We keep hearing from small repair shops (garages, pump and motor repairers) that they hammer bearings, bushes and pins in and out because they have nothing better on the bench. I'd like us to make a hand arbor press for them: you pull a lever, a ram comes down and presses the part. Plan on 1,500 a year. It lives indoors among oil and grit. Most strokes are light, with full force a few times a day.

One person should get one short ton (8.9 kN) at the ram, at any height of the work, pulling no more than 600 N with the fist in its normal place near the end of the lever. If someone puts that 600 N on the very tip with the ram blocked, nothing may break or bend. It has to take work up to 200 mm tall, and gears or wheels up to 250 mm across, pressed at their centre. Shafts from 18 to 32 mm must hang through while the bearing is supported on both sides, within 5 mm of the shaft, and a shaft that is pressed out must drop clear. When you let go, the ram and lever stay where they are, wherever that is. The shop should be able to take up wear in the ram's guide with ordinary hand tools.

It bolts down from above into two M10 threads, 56 mm apart, which our bench tops already have. Keep it within 200 mm wide and 330 mm deep, not counting the lever and its swing, and under 30 kg so that two people can lift it on without trouble.

The designer's answer:

**What the pull has to do**

The hand sets the scale. I have 600 N, and I need 8.9 kN at any height over more than 200 mm of travel. A screw with a 5 mm lead would need 40 turns for 200 mm. A toggle gives its force only near the end of its stroke. A pinion on a toothed ram gives the same force everywhere.

The worst load is 600 N on the very tip of the lever. With a reach of 345 mm that is 207 Nm. With a 15 mm pitch radius and no friction, the ram then pushes 207 / 0.015 = 13.8 kN. I size the load path for that.

**Pinion against lever**

A pinion with 17 teeth of module 2.5 needs no profile shift, but its pitch radius is 21.25 mm. 8.9 kN then takes 189 Nm before friction, or 630 N with the fist 300 mm from the axis, so it fails. I use 12 teeth: pitch radius 15 mm and 94.2 mm of ram travel a turn. So few teeth would be undercut, so I shift the profile by 0.5 module and shorten the tips to 36.8 mm diameter.

8.9 kN × 15 mm is 134 Nm. With 30% added for friction it is 174 Nm, or 580 N with the fist at 300 mm; at 280 mm it would be 620 N, 20 N too much. So the lever reaches 345 mm. The shaft lies 439 mm above the bench, which puts the tip 26 mm above the anvil's face when the lever hangs straight down. With the shaft 100 mm lower it would strike the bench, and even a reach of 325 mm would pass the base and anvil with only 3 mm to spare and could pinch a hand.

The lever is a plain 18 mm rod, 366 mm long, which slides through a cross hole in the shaft's head. An M6 screw along the shaft's axis pinches it; while that is loose, a hand has to hold the rod, or it drops out. Slid out, it gives full force; slid in, a quick short stroke. It can also be passed to the other side of the head, so every half turn (47 mm of ram travel) can begin with the lever conveniently placed. At the head it bends with 600 N × 326 mm / 573 mm³ = 341 MPa, so I use quenched and tempered 42CrMo4, which yields at about 750 MPa.

**Teeth that a hob can cut**

The shaft wants a large head for the lever, and a journal big enough for the pinion to pass through its bore. In one piece, the hob would run out into that journal. So I split it. The pinion has a 26 mm seat on one side and a 25 mm journal on the other, both below its 26.25 mm root diameter. The hub, which is lever head and 38 mm journal in one, slides onto the seat. An 8 × 40 spring pin carries the torque: 207 Nm across 26 mm is 15.9 kN in double shear, against about 43 kN for the standard pin.

Both pieces are 42CrMo4, with the pinion's teeth hardened. The journals run directly in the iron with 0.06 mm of play and an oil hole to each. At 8.9 kN the smaller one carries half of the tooth force and 0.8 kN from the overhung pull, about 5.5 kN on 25 × 14 mm, or 16 MPa. A collar on the far end leaves the shaft 0.2 mm of float.

**Ram, guide and staying put**

The ram is 25.4 mm square C45 bar, 466 mm long, with the rack cut in its back. Some 19.8 mm of metal remains behind the tooth roots. It is hardened on all sides up to the plain top, then ground.

A closed square hole through the head would be hard to cut. I mill an open channel 25.5 mm wide and close it with a bolted front plate. Two M8 screws with locknuts take up side play. The teeth push the ram forwards with 13.8 kN × tan 20° = 5.0 kN at worst, on the ductile iron plate and four M8 bolts (2.5 kN each if only two carry, against 8 kN proof load in class 4.6).

Under load the ram would move forwards through any wear until it bears on the plate, whatever the gib does. So two brass shims, 0.5 mm thick, lie under the plate, one on each side of the channel. They peel in leaves of 0.05 mm. The shop lowers the ram, takes off the plate, peels both shims alike, bolts the plate back and sets the drag anew. While the plate is off, a hand has to hold the ram, or it can tip out of the open channel.

A return spring would pull the ram to the top, not leave it where it is. Friction does what is asked. A bent spring-steel strip, the gib, lies in a pocket behind the plate; two M6 screws push its ends and its middle presses on the ram. It is 3 mm thick. Bent by 0.89 mm over a 64 mm span, it presses with about 1,370 N, at a stress of some 810 MPa. At a friction of 0.1 on the ram's front and back, that drags 274 N, which costs 14 N at the fist. Oil can halve the friction, and 137 N is left. The ram with its drift weighs 21 N, and the level, extended lever adds 1.16 Nm / 15 mm = 77 N, so 98 N must be held. A 1.9 mm strip that presses with 490 N would hold only 49 N when oily. Under load the ram moves through its 0.1 mm of play and bears on the plate, so the thrust does not go through the strip.

A 12 mm spring pin in the back of the ram's top lands in a cradle on the head, with the nose 27 mm below the anvil's face and before the rack runs out. Upwards, the travel ends where the teeth end.

**A frame under 30 kg**

The force returns through a column behind the work. A solid column, 64 × 103 mm, would add about 9.6 kg and bring the press to 38 kg. I use a 12 mm web with a wide front flange, about 15 mm thick, where the tension is, and a 32 × 14 mm rim behind. The weakest section is just under the head: 13,800 N × 203 mm / 70,000 mm³ + 13,800 N / 2,300 mm² = 46 MPa. The curve of the throat raises that locally, but common grey iron breaks above 200 MPa.

At 1,500 a year, patterns and drill jigs pay and dies do not. The frame is sand-cast on its side, parted on the web's middle plane, with 1.5° of draft and 3.5 mm of stock on milled faces. A core hollows the base. The bench holes are 11 mm, 56 mm apart, on milled lands beside the web.

**Holding the work**

Loose support plates get lost. I use one cast disc, 140 mm across and 18 mm thick, that turns on a pin and brings one of four slots under the ram: 20, 26, 30 or 36 mm. The slots open by about 1 mm towards the top for draft. The base has a 36 mm fork below. The front of the base may overhang the bench by 50 mm, so that long shafts can fall past the edge.

The ram's square nose does not fit through the bore that a shaft leaves. So a round drift, 16 mm thick, sits in the nose and follows the shaft through. Its 10 mm neck is held by an M6 set screw, sunk in the ram's front. It stands out by 40 mm: enough for a double-row 3306 bearing, which is 30.2 mm wide, and at the end of the stroke it still stays 0.8 mm above the bench. For wheels with long hubs, a second drift of 100 mm comes in the box; the model that follows shows only the short one. At the end of the stroke the long one would reach 59 mm below the bench top. So where the bench lies under the fork, it must come out of the nose after use, or the ram can drive it into the bench and tear at the bench bolts. The long drift needs a stop of its own, which isn't in the model yet. At 13.8 kN a drift is pressed with 69 MPa. Thin pins are pressed with the drift in place, as the bare nose has a hole in its middle.

**Putting it together**

The anvil pin is pressed in and the anvil dropped on. The hub is pinned to the pinion, and the shaft goes in from the right and gets its collar. The ram, with its stop pin and drift, is laid in from the front. The shims follow, and the plate with its screws and gib, then the side screws and locknuts, and last the lever and its lock screw. The front screws set the drag.

**Check against the brief**

- 8.9 kN for 600 N: not shown yet. With 30% friction it takes 174 Nm / 300 mm = 580 N at the fist. With the lever slid in, it takes far more. There is room for 34% friction; as the 30% is a guess, the pull at 8.9 kN has to be measured. If it is over 600 N, the journals need needle bearings.
- 600 N on the tip, ram blocked: frame, lever and cross pin pass by calculation (46 MPa, 341 MPa and 15.9 kN). Bending of the plate, shaft and anvil and stress in the tooth roots still have to be worked out. The tooth roots and flanks are to be tested: the flanks see about 2,180 MPa where one pair carries alone, without friction, which may dent them. If so, the ram must be wider.
- Duty: to be tested. At 8.9 kN the flanks see 0.418 × √(9,471 × 206,000 / (25 × 4.45)) = 1,750 MPa where one pair carries alone, too much for endless full-force strokes. The life at a few a day has to be worked out.
- Work 200 mm tall: met, 333 mm, or 313 mm under the drift.
- Wheels 250 mm across: met, 139 mm from ram axis to column at the anvil's face. The lever swings 73 mm beside the ram's axis, so it must stay above wide work.
- Shafts of 18 to 32 mm, supported within 5 mm: 4.5 mm at worst as drawn, with draft and chamfer. Cast widths vary, so the slots must keep within 0.5 mm or be milled.
- Pressed-out shafts drop clear: met for bores up to 40 mm long with the drift in the nose, and up to 100 mm with the one in the box. The fork lets the shafts fall. Those over 68 mm long also need the 50 mm overhang, with the bench's threads 183 mm from its edge; this must be checked on our bench tops. A still longer hub needs a longer drift.
- Ram stays put: to be tested, 137 N when oily against 98 N. A tenth of a millimetre of wear costs 11% of the drag and leaves 122 N, until the screws are turned. If the ram sinks, the gib must press harder.
- Wear taken up by hand tools: met. Screws take it up at the side. At the front the shims close the gap, for up to 0.5 mm of wear, and the front screws restore the drag.
- Bench threads: met, 56 mm.
- Size: met, 179 × 294 mm of 200 × 330 mm.
- Mass: 28.8 kg of 30 kg by calculation. The press has to be weighed, as castings vary; if it is too heavy, the base must be hollowed further.
- Oil and grit: open. The oil holes have no caps and the ram no wiper; both are needed before release.

A hazard remains. At full reach the lever's tip passes 26 mm above the anvil's face. That is room for a finger, not for a whole hand, and wide work takes even that away. The user must keep the other hand off the anvil while the lever goes through the bottom, or slide the lever in: at 245 mm it leaves 126 mm. This stays open until the lever has a guard.

design.py (build123d, millimetres) builds the pieces and their assembly, and ends with product, the parts list, where each made piece names the folder of its shop programs. Its other words: bodies: what moves as one, the first standing still; joins: how the copies of a body hold; joints: a tree, each at 0 in the pose drawn; after: joints that move first; holds_by: the pair that keeps a setting, or hand, or load; lifts_off: kept on by its weight, or free to be pulled out; stops: copies that meet at the end of a range; couples: gears, screws, belts and cables; order: each copy with the way it comes from, and how far; show: about six seconds of the product at work; stands: false if it is held, hung or bolted down; mounted: what a wall, door or bench holds; comes_out: pulls right out; carries: the load of its use; yearly: how many are made in a year; spec: the ratings, loads, sizes and flows of such a product.

FILE: design.py
"""Hand arbor press, 1 ton: a lever turns a pinion that drives a square ram onto a slotted anvil."""
from math import acos, cos, pi, radians, sin, tan

from build123d import *


UP = (Align.CENTER, Align.CENTER, Align.MIN)
DOWN = (Align.CENTER, Align.CENTER, Align.MAX)
DRAFT, CHAMFER, SMALL_CHAMFER = 1.5, 1, 0.5
FRAME_STOCK, FACE_STOCK = 3.5, 2  # on cast faces that are milled
RUN, FLOAT = 0.06, 0.1  # play of the journals and at each thrust face
THREAD_PITCH = {6: 1, 8: 1.25}  # ISO metric coarse

# Rack and pinion
MODULE, PRESSURE_ANGLE = 2.5, 20
TEETH, SHIFT, BACKLASH, ROOT_R = 12, 0.5, 0.15, 0.5
PITCH, PITCH_R = pi * MODULE, MODULE * TEETH / 2
FEED = PITCH * TEETH / 360  # travel of the ram for one degree

# Ram; it slides on the z axis
RAM, RAM_L, RAM_EDGE = 25.4, 466, 0.4
RACK_Y, RACK_START, RACK_GAPS = RAM / 2 - MODULE, 14, 53
RELIEF, RELIEF_L, RELIEF_R = 2.5, 38.4, 1.5
NOTCH, NOTCHES = 2.5, 51
NOTCH_R = 0.8  # round roots, which do not crack in the quench
STOP_D, STOP_L, STOP_IN, STOP_Z = 12, 26, 17, 448  # ISO 8752 spring pin that ends the stroke before the teeth do
DRIFT_D, DRIFT_L, NECK_D, NECK_L = 16, 40, 10, 12  # follows an 18 mm shaft through its bore, and stays above the bench

# Frame: base
BASE_W, BASE_H, BASE_FRONT, BACK, DECK_H, SEAT_END = 140, 50, -28, 264, 41, 122
FORK_W, FORK_R, FORK_Y = 36, 3.5, BASE_FRONT - 0.5
FORK_END = 4  # centre of its round end, which clears the ram's back corners
HOLLOW_W, HOLLOW_Y, HOLLOW_H = 100, (75, 190), 24  # cored underside
BENCH_X, BENCH_Y, BENCH_HOLE = 28, 205, 11  # for two M10 bolts from above, behind the foot
LAND, LAND_Z, LAND_R = 22, 41, 16  # level square for each bolt's ISO 7089 washer, and its run-out
DIMPLE_AT, DIMPLE_D, DIMPLE = (-61, -11), 7, 1

# Frame: column, which is rooted in the base
FOOT_W, FOOT_Y, ROOT_Z, KNEE_Y, KNEE_Z = 124, (117, 186), 34, 145, 77
FLANGE_W, FLANGE_Z, FLANGE_T, THROAT_Y, THROAT_R = 87, 100, 15, 163, 22
RIM_W, RIM_T, RIM_FLARE, WEB_T = 32, 14, 5, 12
EYE_Y, EYE_DEPTH = 98, 15  # for a lifting eye; M8 thread

# Frame: head
HEAD_W, HEAD_H, HEAD_Z, HEAD_BACK = 64, 88, 445, 63
CHANNEL = RAM + 0.1  # play of the ram
SHIM_T = 0.5  # under the front plate
HEAD_LOW, HEAD_TOP, HEAD_FRONT = HEAD_Z - HEAD_H / 2, HEAD_Z + HEAD_H / 2, SHIM_T - CHANNEL / 2
SHAFT_Y, SHAFT_Z = RACK_Y + PITCH_R + SHIFT * MODULE, 439
SIDE_SCREWS_Z, SPOT_D, SPOT = (HEAD_Z - 25, HEAD_Z + 25), 17, 1.5
SIDE_SCREW_L = 25  # flat tips take up the side play of the ram
BORE_D, THRUST_D = 38, 43  # near journal, and the seats of the hub's shoulder and the collar
OIL_X, OIL_D = 22, 4  # an oil hole down to each journal
CRADLE_D, CRADLE_END = STOP_D + 0.4, 20.5  # where the stop pin lands

# Hub and lever; places along the shaft count from the ram's axis
HUB_D, HUB_END, HUB_CHAMFER = 42, 103, 4
SHOULDER_AT = HEAD_W / 2 - SPOT + FLOAT
CROSS_PIN_D, CROSS_PIN_L, CROSS_PIN_AT = 8, 40, 59  # ISO 8752 spring pin, clear of the lever's hole
LEVER_D, LEVER_L, LEVER_CHAMFER, LEVER_HOLE = 18, 366, 2, 18.1
LEVER_AT, LEVER_UP, LEAN = 82, 113, 2.5
LOCK_RECESS_D, LOCK_RECESS = 13, 1
LOCK_L = 12  # the tip pinches the lever before the head seats

# Pinion and collar
PINION_D, PINION_W, TEETH_CLEAR = 36.8, 29, 0.5  # the tips are shortened to a land of 1.1; the ends touch nothing
JOURNAL_D, SEAT_D, SEAT_L, SLIP, UNDERCUT_R = 25, 26, 53.5, 0.03, 1
HUB_START, SEAT_DEPTH = PINION_W / 2 + TEETH_CLEAR, SEAT_L + 0.5
COLLAR_D, COLLAR_W, FLAT, FLAT_W, SET_SCREW_L = 40, 14, 1.5, 8, 8
COLLAR_AT = SPOT - HEAD_W / 2 - FLOAT - COLLAR_W / 2
PINION_END, BORE_DEPTH = COLLAR_AT - COLLAR_W / 2 - CHAMFER, (HEAD_W + PINION_W) / 2 + TEETH_CLEAR

# Front plate and gib
PLATE_W, PLATE_T, PLATE_R = 60, 12, 6
SHIM_W, SHIM_L = 13.5, 84
OVAL_W, OVAL_H, OVAL_DEPTH, RIB_W, RIB_H = 51, 65, 4, 14, 3
BOLTS = [(x, y) for y in (35, -35) for x in (-20, 20)]
BOLT_L, BOLT_HOLE, BOLT_DEPTH = 25, 9, 16  # M8
GIB_SCREW_Y, GIB_SEAT_D, GIB_SEAT = 32, 13, 1
GIB_SCREWS = [(0, GIB_SCREW_Y), (0, -GIB_SCREW_Y)]
GIB_W, GIB_L, GIB_T, GIB_R, GIB_PLAY, GIB_POCKET = 18, 72, 3, 4.5, 0.3, 4
GIB_BEND, GIB_FREE, GIB_BEND_R = 3, 3.2, 8  # degrees as it sits, and further when free: it presses with 1,370 N

# Anvil; each slot has a width and a closed end so far from the centre, anticlockwise from the front
ANVIL_D, ANVIL_T, ANVIL_Y = 140, 18, 46
SLOTS = [(36, 24), (26, 30), (30, 30), (20, 36)]
PIN_D, PIN_L, PIN_UP, PIN_HOLE = 12, 30, 10, 13  # ISO 8752 spring pin


def outline(corners):
    """A closed outline through corners (u, v, radius)."""
    with BuildSketch() as sketch:
        with BuildLine():
            FilletPolyline([c[:2] for c in corners], radius=[c[2] for c in corners], close=True)
        make_face()
    return sketch.sketch


def drafted(corners, width, edge=0):
    """Half of a cast body: its side view, drawn from the parting plane with draft, the outer edge rounded."""
    with BuildPart() as half:
        with BuildSketch(Plane.YZ):
            add(outline(corners))
        extrude(amount=width / 2)
        draft(half.faces().filter_by(Axis.X, reverse=True), Plane.YZ, DRAFT)
        if edge:
            fillet(half.faces().sort_by(Axis.X)[-1].edges(), edge)
    return half.part


def tapped(d, depth):
    """A blind thread from the origin down; its drill goes three pitches deeper."""
    with BuildPart() as hole:
        Cylinder(d / 2, depth, align=DOWN)
        Cylinder((d - THREAD_PITCH[d]) / 2, depth + 3 * THREAD_PITCH[d], align=DOWN)
    return hole.part


def throat():
    """Half of the head and of the column's front flange, which flares to a foot."""
    front, arm = HEAD_FRONT - FRAME_STOCK, HEAD_LOW + FLANGE_T
    with BuildPart() as half:
        add(drafted([(front, HEAD_LOW, 0), (THROAT_Y, HEAD_LOW, THROAT_R), (KNEE_Y, KNEE_Z, 10), (FOOT_Y[0], ROOT_Z, 0),
                     (FOOT_Y[1], ROOT_Z, 0), (KNEE_Y + FLANGE_T, KNEE_Z, 10),
                     (THROAT_Y + FLANGE_T + 1, arm, THROAT_R + FLANGE_T), (HEAD_BACK, arm, 8), (HEAD_BACK, HEAD_TOP, 6),
                     (front, HEAD_TOP, 0)], BASE_W))
        with BuildSketch(Plane.XZ):  # front view
            add(outline([(0, 0, 0), (FOOT_W / 2, 0, 0), (FOOT_W / 2 - 1, KNEE_Z, 10), (FLANGE_W / 2, FLANGE_Z, 15),
                         (HEAD_W / 2, HEAD_LOW - FLANGE_T, 100), (HEAD_W / 2, HEAD_TOP + 1, 0), (0, HEAD_TOP + 1, 0)]))
        extrude(amount=BACK, both=True, mode=Mode.INTERSECT)
        side = [f for f in half.faces() if f.normal_at().X > 0.5]
        border = [e for f in side for e in f.edges() if sum(e in g.edges() for g in side) == 1]
        fillet([e for e in border if e.center().Z > ROOT_Z + 3 and e.center().Y > HEAD_FRONT], 2.5)
    return half.part


def frame_blank():
    """The frame as moulded, without its core; it is parted on the web's middle plane."""
    lap = 5  # of the web and rim into their neighbours
    with BuildPart() as casting:
        add(drafted([(BASE_FRONT, -FRAME_STOCK, 6), (BACK, -FRAME_STOCK, 6), (BACK, DECK_H, 6),
                     (SEAT_END - 2, BASE_H - 0.5, 6), (SEAT_END - 10, BASE_H + FRAME_STOCK, 10),
                     (BASE_FRONT, BASE_H + FRAME_STOCK, 6)], BASE_W, 4))  # base
        add(throat())
        fillet([e for e in casting.edges(Select.NEW).sort_by(Axis.Y) if e.center().X > 0.1], 3.5)
        with BuildSketch(Plane.YZ):  # web
            Polygon((HEAD_BACK - lap, HEAD_TOP - lap), (HEAD_BACK - lap, HEAD_LOW + lap), (THROAT_Y, HEAD_LOW + lap),
                    (THROAT_Y + lap, HEAD_LOW - FLANGE_T), (KNEE_Y + lap, ROOT_Z), (BACK - lap, ROOT_Z),
                    (BACK - lap, HEAD_TOP - lap), align=None)
        extrude(amount=WEB_T / 2)
        add(drafted([(HEAD_BACK - 3 * lap, HEAD_TOP, 0), (BACK, HEAD_TOP, 4), (BACK, ROOT_Z - lap, 0),
                     (BACK - RIM_T, ROOT_Z - lap, 0), (BACK - RIM_T, HEAD_TOP - RIM_T, 6),
                     (HEAD_BACK - 3 * lap, HEAD_TOP - RIM_T, 0)], RIM_W, 2))  # rim
        web = casting.faces().filter_by(Axis.X).group_by(Axis.X)[1]
        fillet(web.edges().sort_by(Axis.Z), 3)
        mirror(about=Plane.YZ)
        with BuildSketch(Plane.XY.offset(DECK_H - 1)):  # the rim flares into the deck
            with Locations((0, BACK - RIM_T - RIM_FLARE)):
                RectangleRounded(RIM_W + 2 * RIM_FLARE, RIM_T + 2, RIM_FLARE + 2, align=(Align.CENTER, Align.MIN))
        extrude(amount=RIM_FLARE + 1, taper=45)
    return casting.part


def base_core():
    """The hollow under the base"""
    with BuildPart() as core:
        with BuildSketch(Plane.XY.offset(-FRAME_STOCK)):
            with Locations((0, sum(HOLLOW_Y) / 2)):
                RectangleRounded(HOLLOW_W, HOLLOW_Y[1] - HOLLOW_Y[0], 12)
        extrude(amount=HOLLOW_H + FRAME_STOCK, taper=DRAFT)
        fillet(core.faces().sort_by(Axis.Z)[-1].edges(), 6)
    return core.part


def make_frame():
    skim = FRAME_STOCK + 1
    with BuildPart() as frame:
        add(frame_blank())
        add(base_core(), mode=Mode.SUBTRACT)
        # Underside, anvil seat, and the fork that lets the work drop through
        Box(2 * BASE_W, 3 * BACK, skim, align=DOWN, mode=Mode.SUBTRACT)
        with Locations((0, SEAT_END - BACK / 2, BASE_H)):
            Box(2 * BASE_W, BACK, skim, align=UP, mode=Mode.SUBTRACT)
        with BuildSketch():
            with Locations((0, FORK_END)):
                Circle(FORK_W / 2)
            add(outline([(0, FORK_END, 0), (FORK_W / 2, FORK_END, 0), (FORK_W / 2, FORK_Y, FORK_R), (FORK_W, FORK_Y, 0),
                         (FORK_W, FORK_Y - 5, 0), (0, FORK_Y - 5, 0)]))
            mirror(about=Plane.YZ)
        extrude(amount=BASE_H, mode=Mode.SUBTRACT)
        with Locations((0, ANVIL_Y, BASE_H)):
            Hole(PIN_D / 2, BASE_H)
        for x in (-BENCH_X, BENCH_X):
            with BuildSketch(Plane.YZ.offset(x)):
                with Locations((BENCH_Y, LAND_Z + LAND_R)):
                    SlotCenterToCenter(LAND, 2 * LAND_R)
            extrude(amount=LAND / 2, both=True, mode=Mode.SUBTRACT)
            with Locations((x, BENCH_Y, LAND_Z)):
                Hole(BENCH_HOLE / 2, LAND_Z)
        with Locations((*DIMPLE_AT, BASE_H)):
            Hole(DIMPLE_D / 2, DIMPLE)
        # Seat of the front plate, ram channel, bolt holes
        with Locations(Pos(0, HEAD_FRONT, HEAD_Z) * Rot(90, 0, 0)):
            Box(BASE_W, 2 * HEAD_H, skim, align=UP, mode=Mode.SUBTRACT)
            Box(CHANNEL, 2 * HEAD_H, CHANNEL / 2 - HEAD_FRONT, align=DOWN, mode=Mode.SUBTRACT)
            with Locations(BOLTS):
                add(tapped(8, BOLT_DEPTH), mode=Mode.SUBTRACT)
        with Locations(Plane.XZ.offset(-CRADLE_END) * Pos(0, HEAD_TOP)):
            Cylinder(CRADLE_D / 2, CRADLE_END, align=UP, mode=Mode.SUBTRACT)
        with Locations(Plane.YZ.offset(HEAD_W / 2)):
            with Locations((SHAFT_Y, SHAFT_Z)):  # stepped bore
                CounterBoreHole(JOURNAL_D / 2, THRUST_D / 2, SPOT, HEAD_W)
            with Locations((SHAFT_Y, SHAFT_Z, -SPOT)):
                CounterSinkHole(BORE_D / 2, BORE_D / 2 + SMALL_CHAMFER, BORE_DEPTH - SPOT, 90)
            with Locations([(0, z) for z in SIDE_SCREWS_Z]):
                CounterBoreHole(8 / 2, SPOT_D / 2, SPOT, HEAD_W / 2)
        with Locations(Plane.YZ.offset(SPOT - HEAD_W / 2) * Pos(SHAFT_Y, SHAFT_Z)):  # collar's seat
            Cylinder(THRUST_D / 2, SPOT, align=DOWN, mode=Mode.SUBTRACT)
        with Locations([(x, SHAFT_Y, HEAD_TOP) for x in (-OIL_X, OIL_X)]):
            Hole(OIL_D / 2, HEAD_TOP - SHAFT_Z)
        with Locations((0, EYE_Y, HEAD_TOP)):
            add(tapped(8, EYE_DEPTH), mode=Mode.SUBTRACT)
    return frame.part


def make_ram():
    root, tip = RACK_Y - 1.25 * MODULE, RAM / 2 + 1
    narrow, wide = (PITCH / 4 + (y - RACK_Y) * tan(radians(PRESSURE_ANGLE)) for y in (root, tip))
    gap = outline([(root, -narrow, ROOT_R), (tip, -wide, 0), (tip, wide, 0), (root, narrow, ROOT_R)])
    with BuildPart() as ram:
        Box(RAM, RAM, RAM_L, align=UP)
        chamfer(ram.edges().filter_by(Axis.Y, reverse=True), RAM_EDGE)
        Cylinder(NECK_D / 2 + 0.05, NECK_L + 1, align=UP, mode=Mode.SUBTRACT)  # seat of the drift's neck
        chamfer(ram.edges().filter_by(GeomType.CIRCLE).sort_by(Axis.Z)[0], SMALL_CHAMFER)
        with Locations(Plane.XZ.offset(RAM / 2) * Pos(0, NECK_L / 2)):  # the drift's screw
            Hole(6 / 2, RAM / 2)
        with BuildSketch(Plane.YZ):
            with Locations([(0, RACK_START + k * PITCH) for k in range(RACK_GAPS)]):  # rack
                add(gap)
            with Locations((RAM / 2, RAM_L)):  # the plain top is set back from the teeth
                RectangleRounded(2 * RELIEF, 2 * RELIEF_L, RELIEF_R)
        extrude(amount=RAM, both=True, mode=Mode.SUBTRACT)
        with BuildSketch(Plane((-RAM / 2, -RAM / 2, 0), x_dir=(1, 1, 0), z_dir=(1, -1, 0))):
            with Locations([(0, RACK_START + k * PITCH) for k in range(NOTCHES)]):  # notches in the front left edge
                Polygon((NOTCH, 0), (-1, NOTCH + 1), (-1, -NOTCH - 1), align=None)
                with Locations((NOTCH - NOTCH_R, 0)):
                    Circle(NOTCH_R)
        extrude(amount=2 * NOTCH, both=True, mode=Mode.SUBTRACT)
        with Locations(Plane.ZX.offset(RAM / 2 - RELIEF) * Pos(STOP_Z, 0)):
            Hole(STOP_D / 2, STOP_IN)
    return ram.part


def tooth_gap():
    """One involute gap of the pinion, about the x axis."""
    # The hob leaves a radius at the root
    angle = radians(PRESSURE_ANGLE)
    base, root = PITCH_R * cos(angle), PITCH_R - (1.25 - SHIFT) * MODULE
    at_pitch = (PITCH / 2 - 2 * SHIFT * MODULE * tan(angle) + BACKLASH) / (2 * PITCH_R)

    def flank(r):
        roll = acos(min(1, base / r))
        turn = at_pitch - (tan(angle) - angle) + (tan(roll) - roll)
        return r * cos(turn), r * sin(turn)

    involute = [flank(base + k * k / 7) for k in range(7)]
    with BuildSketch() as gap:
        with BuildLine():
            Polyline((root, 0), flank(root), involute[0])
            Spline(involute)
            Line(involute[-1], (PINION_D / 2 + 1, 0))
            mirror(about=Plane.XZ)
        make_face()
    return gap.sketch


def make_pinion():
    """Teeth, far journal and hub seat in one piece"""
    gap, side = tooth_gap(), PINION_W / 2
    with BuildPart() as pinion:
        with BuildSketch(Plane.XZ):
            Rectangle(PINION_D / 2, PINION_W, align=(Align.MIN, Align.CENTER))
            for d, end, way in ((JOURNAL_D - RUN, PINION_END, -1), (SEAT_D - SLIP, side + SEAT_L, 1)):
                with Locations((0, end / 2)):
                    Rectangle(d / 2, abs(end), align=(Align.MIN, Align.CENTER))
                with Locations((d / 2, way * (side + UNDERCUT_R))):  # undercut for the grinding wheel
                    Circle(UNDERCUT_R, mode=Mode.SUBTRACT)
        revolve()
        with BuildSketch():
            with PolarLocations(0, TEETH):
                add(gap)
        extrude(amount=PINION_W, both=True, mode=Mode.SUBTRACT)
        chamfer([pinion.edges().sort_by(Axis.Z)[k] for k in (0, -1)], CHAMFER)
        with Locations(Plane.XZ * Pos(0, CROSS_PIN_AT)):
            Hole(CROSS_PIN_D / 2)
        with Locations((0, JOURNAL_D / 2, COLLAR_AT)):  # flat for the collar's screw
            Box(JOURNAL_D, 2 * FLAT, FLAT_W, mode=Mode.SUBTRACT)
    return pinion.part


def make_hub():
    # Near journal and lever head. It is slid on the pinion and pinned, so that the hob can run out
    with BuildPart() as hub:
        with Locations((0, 0, SHOULDER_AT)):
            Cylinder(HUB_D / 2, HUB_END - SHOULDER_AT, align=UP)
        with Locations((0, 0, HUB_START)):
            Cylinder((BORE_D - RUN) / 2, SHOULDER_AT - HUB_START, align=UP)
            Cylinder(SEAT_D / 2, SEAT_DEPTH, align=UP, mode=Mode.SUBTRACT)
        chamfer(hub.faces().sort_by(Axis.Z)[0].edges(), SMALL_CHAMFER)
        chamfer(hub.faces().sort_by(Axis.Z)[-1].edges(), HUB_CHAMFER)
        with Locations(Plane.XZ * Pos(0, CROSS_PIN_AT)):
            Hole(CROSS_PIN_D / 2)
        with Locations(Plane.YZ * Pos(0, LEVER_AT)):
            Hole(LEVER_HOLE / 2)
        with Locations((0, 0, HUB_END)):
            CounterBoreHole(6 / 2, LOCK_RECESS_D / 2, LOCK_RECESS, HUB_END - LEVER_AT)
    return hub.part


def make_collar():
    """Keeps the shaft in the frame"""
    with BuildPart() as collar:
        Cylinder(COLLAR_D / 2, COLLAR_W)
        Hole(JOURNAL_D / 2)
        chamfer(collar.edges().filter_by(GeomType.CIRCLE), SMALL_CHAMFER)
        with Locations(Plane.ZX.offset(COLLAR_D / 2)):
            Hole(6 / 2, COLLAR_D / 2)
    return collar.part


def make_lever():
    return rod(LEVER_D, LEVER_L, LEVER_CHAMFER)


def make_drift():
    """Sits in the ram's nose and follows a shaft through its bore; its neck points up from the origin."""
    with BuildPart() as drift:
        Cylinder(DRIFT_D / 2, DRIFT_L, align=DOWN)
        chamfer(drift.edges().sort_by(Axis.Z)[0], CHAMFER)
        Cylinder(NECK_D / 2, NECK_L, align=UP)
        chamfer(drift.edges().sort_by(Axis.Z)[-1], SMALL_CHAMFER)
        with Locations((0, -NECK_D / 2, NECK_L / 2)):  # flat for its screw
            Box(NECK_D, 2 * FLAT, FLAT_W, mode=Mode.SUBTRACT)
    return drift.part


def plate_blank():
    """The front plate as cast: an oval recess with an upright rib, and stock on both faces."""
    floor, lean = PLATE_T - OVAL_DEPTH, 2.5
    with BuildPart() as recess:
        with BuildSketch(Plane.XY.offset(floor)):
            Ellipse(OVAL_W / 2 - lean, OVAL_H / 2 - lean)
        with BuildSketch(Plane.XY.offset(PLATE_T + FACE_STOCK)):
            Ellipse(OVAL_W / 2, OVAL_H / 2)
        loft()
        with BuildSketch(Plane.XZ):
            with Locations((0, floor)):
                Trapezoid(RIB_W, RIB_H, 50, align=(Align.CENTER, Align.MIN))
        extrude(amount=OVAL_H, both=True, mode=Mode.SUBTRACT)
        fillet(recess.edges().group_by(Axis.Z)[0], 2)
    with BuildPart() as casting:
        with BuildSketch(Plane.XY.offset(-FACE_STOCK)):
            RectangleRounded(PLATE_W, HEAD_H, PLATE_R)
        extrude(amount=PLATE_T + 2 * FACE_STOCK, taper=DRAFT)
        add(recess.part, mode=Mode.SUBTRACT)
    return casting.part


def make_front_plate():
    with BuildPart() as plate:
        add(plate_blank())
        Box(2 * PLATE_W, 2 * HEAD_H, PLATE_T, align=UP, mode=Mode.INTERSECT)
        with BuildSketch():  # the gib's pocket
            RectangleRounded(GIB_W + 2 * GIB_PLAY, GIB_L + 2 * GIB_PLAY, GIB_R)
        extrude(amount=GIB_POCKET, mode=Mode.SUBTRACT)
        with Locations((0, 0, PLATE_T)):
            with Locations(BOLTS):
                Hole(BOLT_HOLE / 2)
            with Locations(GIB_SCREWS):
                CounterBoreHole(6 / 2, GIB_SEAT_D / 2, GIB_SEAT)
    return plate.part


def make_shim():
    """Lies under the front plate, beside the channel; leaves are peeled off as the guide wears."""
    with BuildPart() as shim:
        with BuildSketch():
            Rectangle(SHIM_W, SHIM_L)
            with Locations((0, BOLTS[0][1]), (0, BOLTS[-1][1])):
                Circle(BOLT_HOLE / 2, mode=Mode.SUBTRACT)
        extrude(amount=SHIM_T)
    return shim.part

def make_gib():
    """Bent strip whose ends the front screws push: its middle drags on the ram and keeps it up"""
    lean = radians(GIB_BEND / 2)
    y, z = GIB_L / 2 * cos(lean), GIB_L / 2 * sin(lean)
    end = [(y, z), (y - GIB_T * sin(lean), z + GIB_T * cos(lean))]
    with BuildPart() as gib:
        with BuildSketch(Plane.YZ):
            add(outline([(0, 0, GIB_BEND_R + GIB_T), *[(y, z, 0) for y, z in end],
                         (0, GIB_T / cos(lean), GIB_BEND_R), *[(-y, z, 0) for y, z in end[::-1]]]))
        extrude(amount=GIB_W / 2, both=True)
        fillet(gib.edges().filter_by(lambda e: abs(e.length - GIB_T) < 0.01), GIB_R)
    return gib.part


def anvil_blank():
    """The anvil as cast, with stock on both faces."""
    with BuildPart() as casting:
        with BuildSketch(Plane.XY.offset(-FACE_STOCK)) as disc:
            Circle(ANVIL_D / 2)
            for k, (width, end) in enumerate(SLOTS):
                with PolarLocations(end + ANVIL_D / 2, 1, start_angle=90 * (k - 1)):
                    SlotOverall(ANVIL_D, width, mode=Mode.SUBTRACT)
            fillet(disc.vertices().filter_by(lambda v: Vector(v).length > ANVIL_D / 2 - 0.1), 2)
        extrude(amount=ANVIL_T + 2 * FACE_STOCK, taper=DRAFT)
    return casting.part


def make_anvil():
    with BuildPart() as anvil:
        add(anvil_blank())
        Box(2 * ANVIL_D, 2 * ANVIL_D, ANVIL_T, align=UP, mode=Mode.INTERSECT)
        chamfer(anvil.faces().sort_by(Axis.Z)[-1].edges(), CHAMFER)
        Hole(PIN_HOLE / 2)
    return anvil.part


def rod(d, length, bevel):
    with BuildPart() as pin:
        Cylinder(d / 2, length, align=UP)
        chamfer(pin.edges().filter_by(GeomType.CIRCLE), bevel)
    return pin.part


def spring_pin(d, wall, length):
    """A slotted spring pin, as the hole squeezes it."""
    with BuildPart() as pin:
        add(rod(d, length, wall / 2))
        Hole(d / 2 - wall)
        Box(d, 0.5, length, align=(Align.MIN, Align.CENTER, Align.MIN), mode=Mode.SUBTRACT)
    return pin.part


def hexagon(flats, height):
    with BuildPart() as head:
        with BuildSketch():
            RegularPolygon(flats / 2, 6, major_radius=False)
        extrude(amount=height)
        add(rod(flats + 2.2, height, 1.2), mode=Mode.INTERSECT)
    return head.part


def make_plate_bolt():
    with BuildPart() as bolt:
        add(hexagon(13, 5.3))
        Cylinder(8 / 2, BOLT_L, align=DOWN)
    return bolt.part


def make_locknut():
    with BuildPart() as nut:
        add(hexagon(13, 6.8))
        Hole(8 / 2)
    return nut.part


def set_screw(d, length):
    with BuildPart() as screw:
        Cylinder(d / 2, length, align=DOWN)
        chamfer(screw.edges().sort_by(Axis.Z)[0], 0.6)
        with BuildSketch():
            RegularPolygon(d / 4, 6, major_radius=False)
        extrude(amount=-0.4 * d, mode=Mode.SUBTRACT)
    return screw.part


def make_lock_screw():
    with BuildPart() as screw:
        Cylinder(10 / 2, 6, align=UP)
        chamfer(screw.edges().sort_by(Axis.Z)[-1], 0.6)
        Cylinder(6 / 2, LOCK_L, align=DOWN)
        with BuildSketch(Plane.XY.offset(6)):
            RegularPolygon(5 / 2, 6, major_radius=False)
        extrude(amount=-3.3, mode=Mode.SUBTRACT)
    return screw.part

RAM_Z = SHAFT_Z + LEAN * FEED - RACK_START - 38.5 * PITCH
GIB_BACK = RAM / 2 + GIB_T + (GIB_SCREW_Y + 2) * tan(radians(GIB_BEND / 2))  # where the front screws bear on the gib

if __name__ == "__main__":
    shaft = Pos(0, SHAFT_Y, SHAFT_Z) * Rot(0, 90, 0) * Rot(0, 0, -LEAN)
    front = Pos(0, 0, HEAD_Z) * Rot(90, 0, 0)
    sides = [Pos(0, 0, z) * Rot(0, 90, 0) for z in SIDE_SCREWS_Z]
    cross_pin, anvil_pin = spring_pin(CROSS_PIN_D, 1.5, CROSS_PIN_L), spring_pin(PIN_D, 2.5, PIN_L)
    stop_pin = spring_pin(STOP_D, 2.5, STOP_L)
    small_screw = set_screw(6, SET_SCREW_L)
    assembly = Compound(children=[
        Location((0, 0, 0)) * make_frame(),  # Frame-1
        Pos(0, 0, RAM_Z) * make_ram(),  # Ram-1
        Pos(0, RAM / 2 - RELIEF - STOP_IN, RAM_Z + STOP_Z) * Rot(-90, 0, -90) * stop_pin,  # Stop pin-1
        Pos(0, 0, RAM_Z) * make_drift(),  # Drift-1
        Pos(0, FLAT - NECK_D / 2 - SET_SCREW_L, RAM_Z + NECK_L / 2) * Rot(90, 0, 0) * small_screw,  # Drift screw-1
        shaft * make_pinion(),  # Pinion-1
        shaft * make_hub(),  # Hub-1
        shaft * Pos(0, CROSS_PIN_L / 2, CROSS_PIN_AT) * Rot(90, 0, 0) * cross_pin,  # Cross pin-1
        shaft * Pos(0, 0, COLLAR_AT) * make_collar(),  # Collar-1
        shaft * Pos(0, JOURNAL_D / 2 - FLAT + SET_SCREW_L, COLLAR_AT) * Rot(-90, 0, 0) * small_screw,  # Collar screw-1
        shaft * Pos(-LEVER_UP, 0, LEVER_AT) * Rot(0, 90, 0) * make_lever(),  # Lever-1
        shaft * Pos(0, 0, LEVER_AT + LEVER_D / 2 + LOCK_L) * make_lock_screw(),  # Lock screw-1
        *[front * Pos(x, 0, -HEAD_FRONT) * make_shim() for x, y in BOLTS[:2]],  # Shim
        front * Pos(0, 0, CHANNEL / 2) * make_front_plate(),  # Front plate-1
        front * Pos(0, 0, RAM / 2) * make_gib(),  # Gib-1
        *[front * Pos(x, y, PLATE_T + CHANNEL / 2) * make_plate_bolt() for x, y in BOLTS],  # Plate bolt
        *[front * Pos(x, y, GIB_BACK + SET_SCREW_L) * small_screw for x, y in GIB_SCREWS],  # Gib screw
        *[side * Pos(0, 0, RAM / 2 + SIDE_SCREW_L) * set_screw(8, SIDE_SCREW_L) for side in sides],  # Side screw
        *[side * Pos(0, 0, HEAD_W / 2 - SPOT) * make_locknut() for side in sides],  # Locknut
        Pos(0, ANVIL_Y, BASE_H + PIN_UP - PIN_L) * anvil_pin,  # Anvil pin-1
        Pos(0, ANVIL_Y, BASE_H) * make_anvil(),  # Anvil-1
    ])

GREEN = "#3f8a2b paint"
RATING = 8900  # newtons, with the lever slid out to its full reach and pulled down in front of the head
RAISE = 1139  # degrees of the shaft until the teeth end
LOWER = (RAM_Z + STOP_Z - HEAD_TOP + (CRADLE_D - STOP_D) / 2) / FEED  # until the stop pin lies in its cradle
LEVER_DOWN = LEVER_L - LEVER_UP  # the freed lever drops out to the bench, or slides up and out
SHAFT = [0, SHAFT_Y, SHAFT_Z]
ALONG_LEVER = [0, sin(radians(LEAN)), cos(radians(LEAN))]
product = {
    "name": "Arbor press, 1 ton",
    "yearly": 1500,
    "pieces": {
        "Frame": {"folder": "frame", "material": "cast iron", "finish": GREEN},
        "Ram": {"folder": "ram", "material": "steel C45", "finish": "blackened steel"},
        # The 42CrMo4 of pinion, hub, lever and drift is bought quenched and tempered (+QT) to about 30 HRC
        "Pinion": {"folder": "pinion", "material": "alloy steel 42CrMo4", "finish": "steel"},
        "Hub": {"folder": "hub", "material": "alloy steel 42CrMo4", "finish": "polished steel"},
        "Collar": {"folder": "collar", "material": "free-cutting steel 11SMnPb30", "finish": "blackened steel"},
        "Lever": {"folder": "lever", "material": "alloy steel 42CrMo4", "finish": "polished steel"},
        "Drift": {"folder": "drift", "material": "alloy steel 42CrMo4", "finish": "steel"},
        # Blackened iron of grade 500-7, on whose back the ram slides under the thrust of the teeth
        "Front plate": {"folder": "front_plate", "material": "ductile iron", "finish": "blackened steel"},
        # Laminated, in leaves of 0.05 mm
        "Shim": {"folder": "shim", "material": "brass", "finish": "brass"},
        "Gib": {"folder": "gib", "material": "spring steel", "finish": "steel"},
        "Anvil": {"folder": "anvil", "material": "cast iron", "finish": GREEN},
        "Cross pin": {"bought": f"spring pin ISO 8752 {CROSS_PIN_D}x{CROSS_PIN_L}", "material": "spring steel", "finish": "steel"},
        "Anvil pin": {"bought": f"spring pin ISO 8752 {PIN_D}x{PIN_L}", "material": "spring steel", "finish": "steel"},
        "Stop pin": {"bought": f"spring pin ISO 8752 {STOP_D}x{STOP_L}", "material": "spring steel", "finish": "steel"},
        "Collar screw": {"bought": f"ISO4026 M6x{SET_SCREW_L}"},
        "Drift screw": {"bought": f"ISO4026 M6x{SET_SCREW_L}"},
        "Lock screw": {"bought": f"ISO4762 M6x{LOCK_L}", "finish": "steel"},
        "Plate bolt": {"bought": f"ISO4017 M8x{BOLT_L}", "finish": "brass"},  # yellow zinc
        "Gib screw": {"bought": f"ISO4026 M6x{SET_SCREW_L} with nylon locking patch", "finish": "blackened steel"},
        "Side screw": {"bought": f"ISO4026 M8x{SIDE_SCREW_L}", "finish": GREEN},
        "Locknut": {"bought": "ISO4032 M8", "finish": GREEN},
    },
    "bodies": {
        "frame": ["Frame-1"],
        "shaft": ["Pinion-1", "Hub-1", "Cross pin-1", "Collar-1", "Collar screw-1"],
        "lever": ["Lever-1"],
        "lock screw": ["Lock screw-1"],
        "ram": ["Ram-1", "Stop pin-1", "Drift-1", "Drift screw-1"],
        "anvil": ["Anvil-1"],
    },
    # The hub is turned by hand on its seat until the cross holes meet; the pin carries the torque
    "joins": [["Cross pin-1", "Hub-1", "press"], ["Cross pin-1", "Pinion-1", "press"],
              ["Stop pin-1", "Ram-1", "press"], ["Anvil pin-1", "Frame-1", "press"]],
    "joints": [
        # The sprung gib drags on the ram, and holds it and the lever where they are left
        {"name": "crank", "type": "hinge", "on": "frame", "moves": "shaft", "at": SHAFT, "axis": [1, 0, 0],
         "range": [-RAISE, LOWER], "holds_by": ["Gib-1", "Ram-1"]},
        {"name": "stroke", "type": "slide", "on": "frame", "moves": "ram", "at": [0, 0, HEAD_Z], "axis": [0, 0, 1],
         "range": [-LOWER * FEED, RAISE * FEED], "holds_by": ["Gib-1", "Ram-1"]},
        {"name": "lock", "type": "screw", "on": "shaft", "moves": "lock screw", "at": SHAFT, "axis": [1, 0, 0],
         "pitch": 1, "range": [0, 360 * LOCK_L], "comes_out": True},
        # The freed lever can also turn in its hole
        {"name": "reach", "type": "slide", "on": "shaft", "moves": "lever", "at": [LEVER_AT, SHAFT_Y, SHAFT_Z],
         "axis": ALONG_LEVER, "range": [LEVER_DOWN - SHAFT_Z, LEVER_DOWN + HUB_D / 2], "after": {"lock": 360},
         "comes_out": True, "holds_by": ["Lock screw-1", "Lever-1"]},
        {"name": "index", "type": "hinge", "on": "frame", "moves": "anvil", "at": [0, ANVIL_Y, BASE_H],
         "axis": [0, 0, 1], "lifts_off": True},
    ],
    "couples": [{"follows": "stroke", "drive": "crank", "ratio": -FEED, "between": ["Ram-1", "Pinion-1"]}],
    "stops": [{"joint": "crank", "at": -RAISE, "between": ["Ram-1", "Pinion-1"]},
              {"joint": "crank", "at": LOWER, "between": ["Stop pin-1", "Frame-1"]}],
    "order": [
        {"put": ["Frame-1"]},
        {"put": ["Anvil pin-1"], "from": [0, 0, 1], "travel": PIN_L},
        {"put": ["Anvil-1"], "from": [0, 0, 1], "travel": ANVIL_T},
        {"group": "shaft", "steps": [
            {"put": ["Pinion-1"]},
            {"put": ["Hub-1"], "from": [1, 0, 0], "travel": 60},
            {"put": ["Cross pin-1"], "from": [0, -cos(radians(LEAN)), sin(radians(LEAN))], "travel": 45},
        ]},
        {"put": ["@shaft"], "from": [1, 0, 0], "travel": 90},
        {"put": ["Collar-1"], "from": [-1, 0, 0], "travel": 20},
        {"put": ["Collar screw-1"], "from": [0, cos(radians(LEAN)), -sin(radians(LEAN))], "travel": 12},
        {"group": "ram", "steps": [
            {"put": ["Ram-1"]},
            {"put": ["Stop pin-1"], "from": [0, 1, 0], "travel": STOP_L},
            {"put": ["Drift-1"], "from": [0, 0, -1], "travel": 15},
            {"put": ["Drift screw-1"], "from": [0, -1, 0], "travel": 12},
        ]},
        {"put": ["@ram"], "from": [0, -1, 0], "travel": 40},
        {"group": "front", "steps": [
            {"put": ["Front plate-1"]},
            {"put": ["Gib screw-1", "Gib screw-2"], "from": [0, -1, 0], "travel": 12},
            {"put": ["Gib-1"], "from": [0, 1, 0], "travel": 5},
        ]},
        {"put": ["Shim-1", "Shim-2"], "from": [0, -1, 0], "travel": 20},
        {"put": ["@front"], "from": [0, -1, 0], "travel": 20},
        {"put": [f"Plate bolt-{k}" for k in (1, 2, 3, 4)], "from": [0, -1, 0], "travel": 30},
        {"put": ["Side screw-1", "Side screw-2"], "from": [1, 0, 0], "travel": 25},
        {"put": ["Locknut-1", "Locknut-2"], "from": [1, 0, 0], "travel": 10},
        {"put": ["Lever-1"], "from": ALONG_LEVER, "travel": 280},
        {"put": ["Lock screw-1"], "from": [1, 0, 0], "travel": 15},
    ],
    "show": [
        {"move": {"crank": -600}, "seconds": 2},
        {"move": {"index": 90}, "seconds": 0.8},
        {"move": {"crank": 58}, "seconds": 2},
        {"move": {"crank": 0}, "seconds": 0.5},
        {"move": {"index": 0}, "seconds": 0.8},
    ],
    "stands": False,
    "mounted": ["Frame-1"],
    "carries": [{"on": ["Anvil-1"], "newtons": RATING}],
    "spec": {
        "work": [{"drive": "crank", "by": "arm", "out": "stroke", "travel": 330, "newtons": RATING}],
        "size": [179, 294, 589],
        "grams": 28800,
        "mates": [["Frame-1", f"holes {2 * BENCH_X}"]],
        "loads": [{"joint": "crank", "newton_metres": 207}],
    },
}
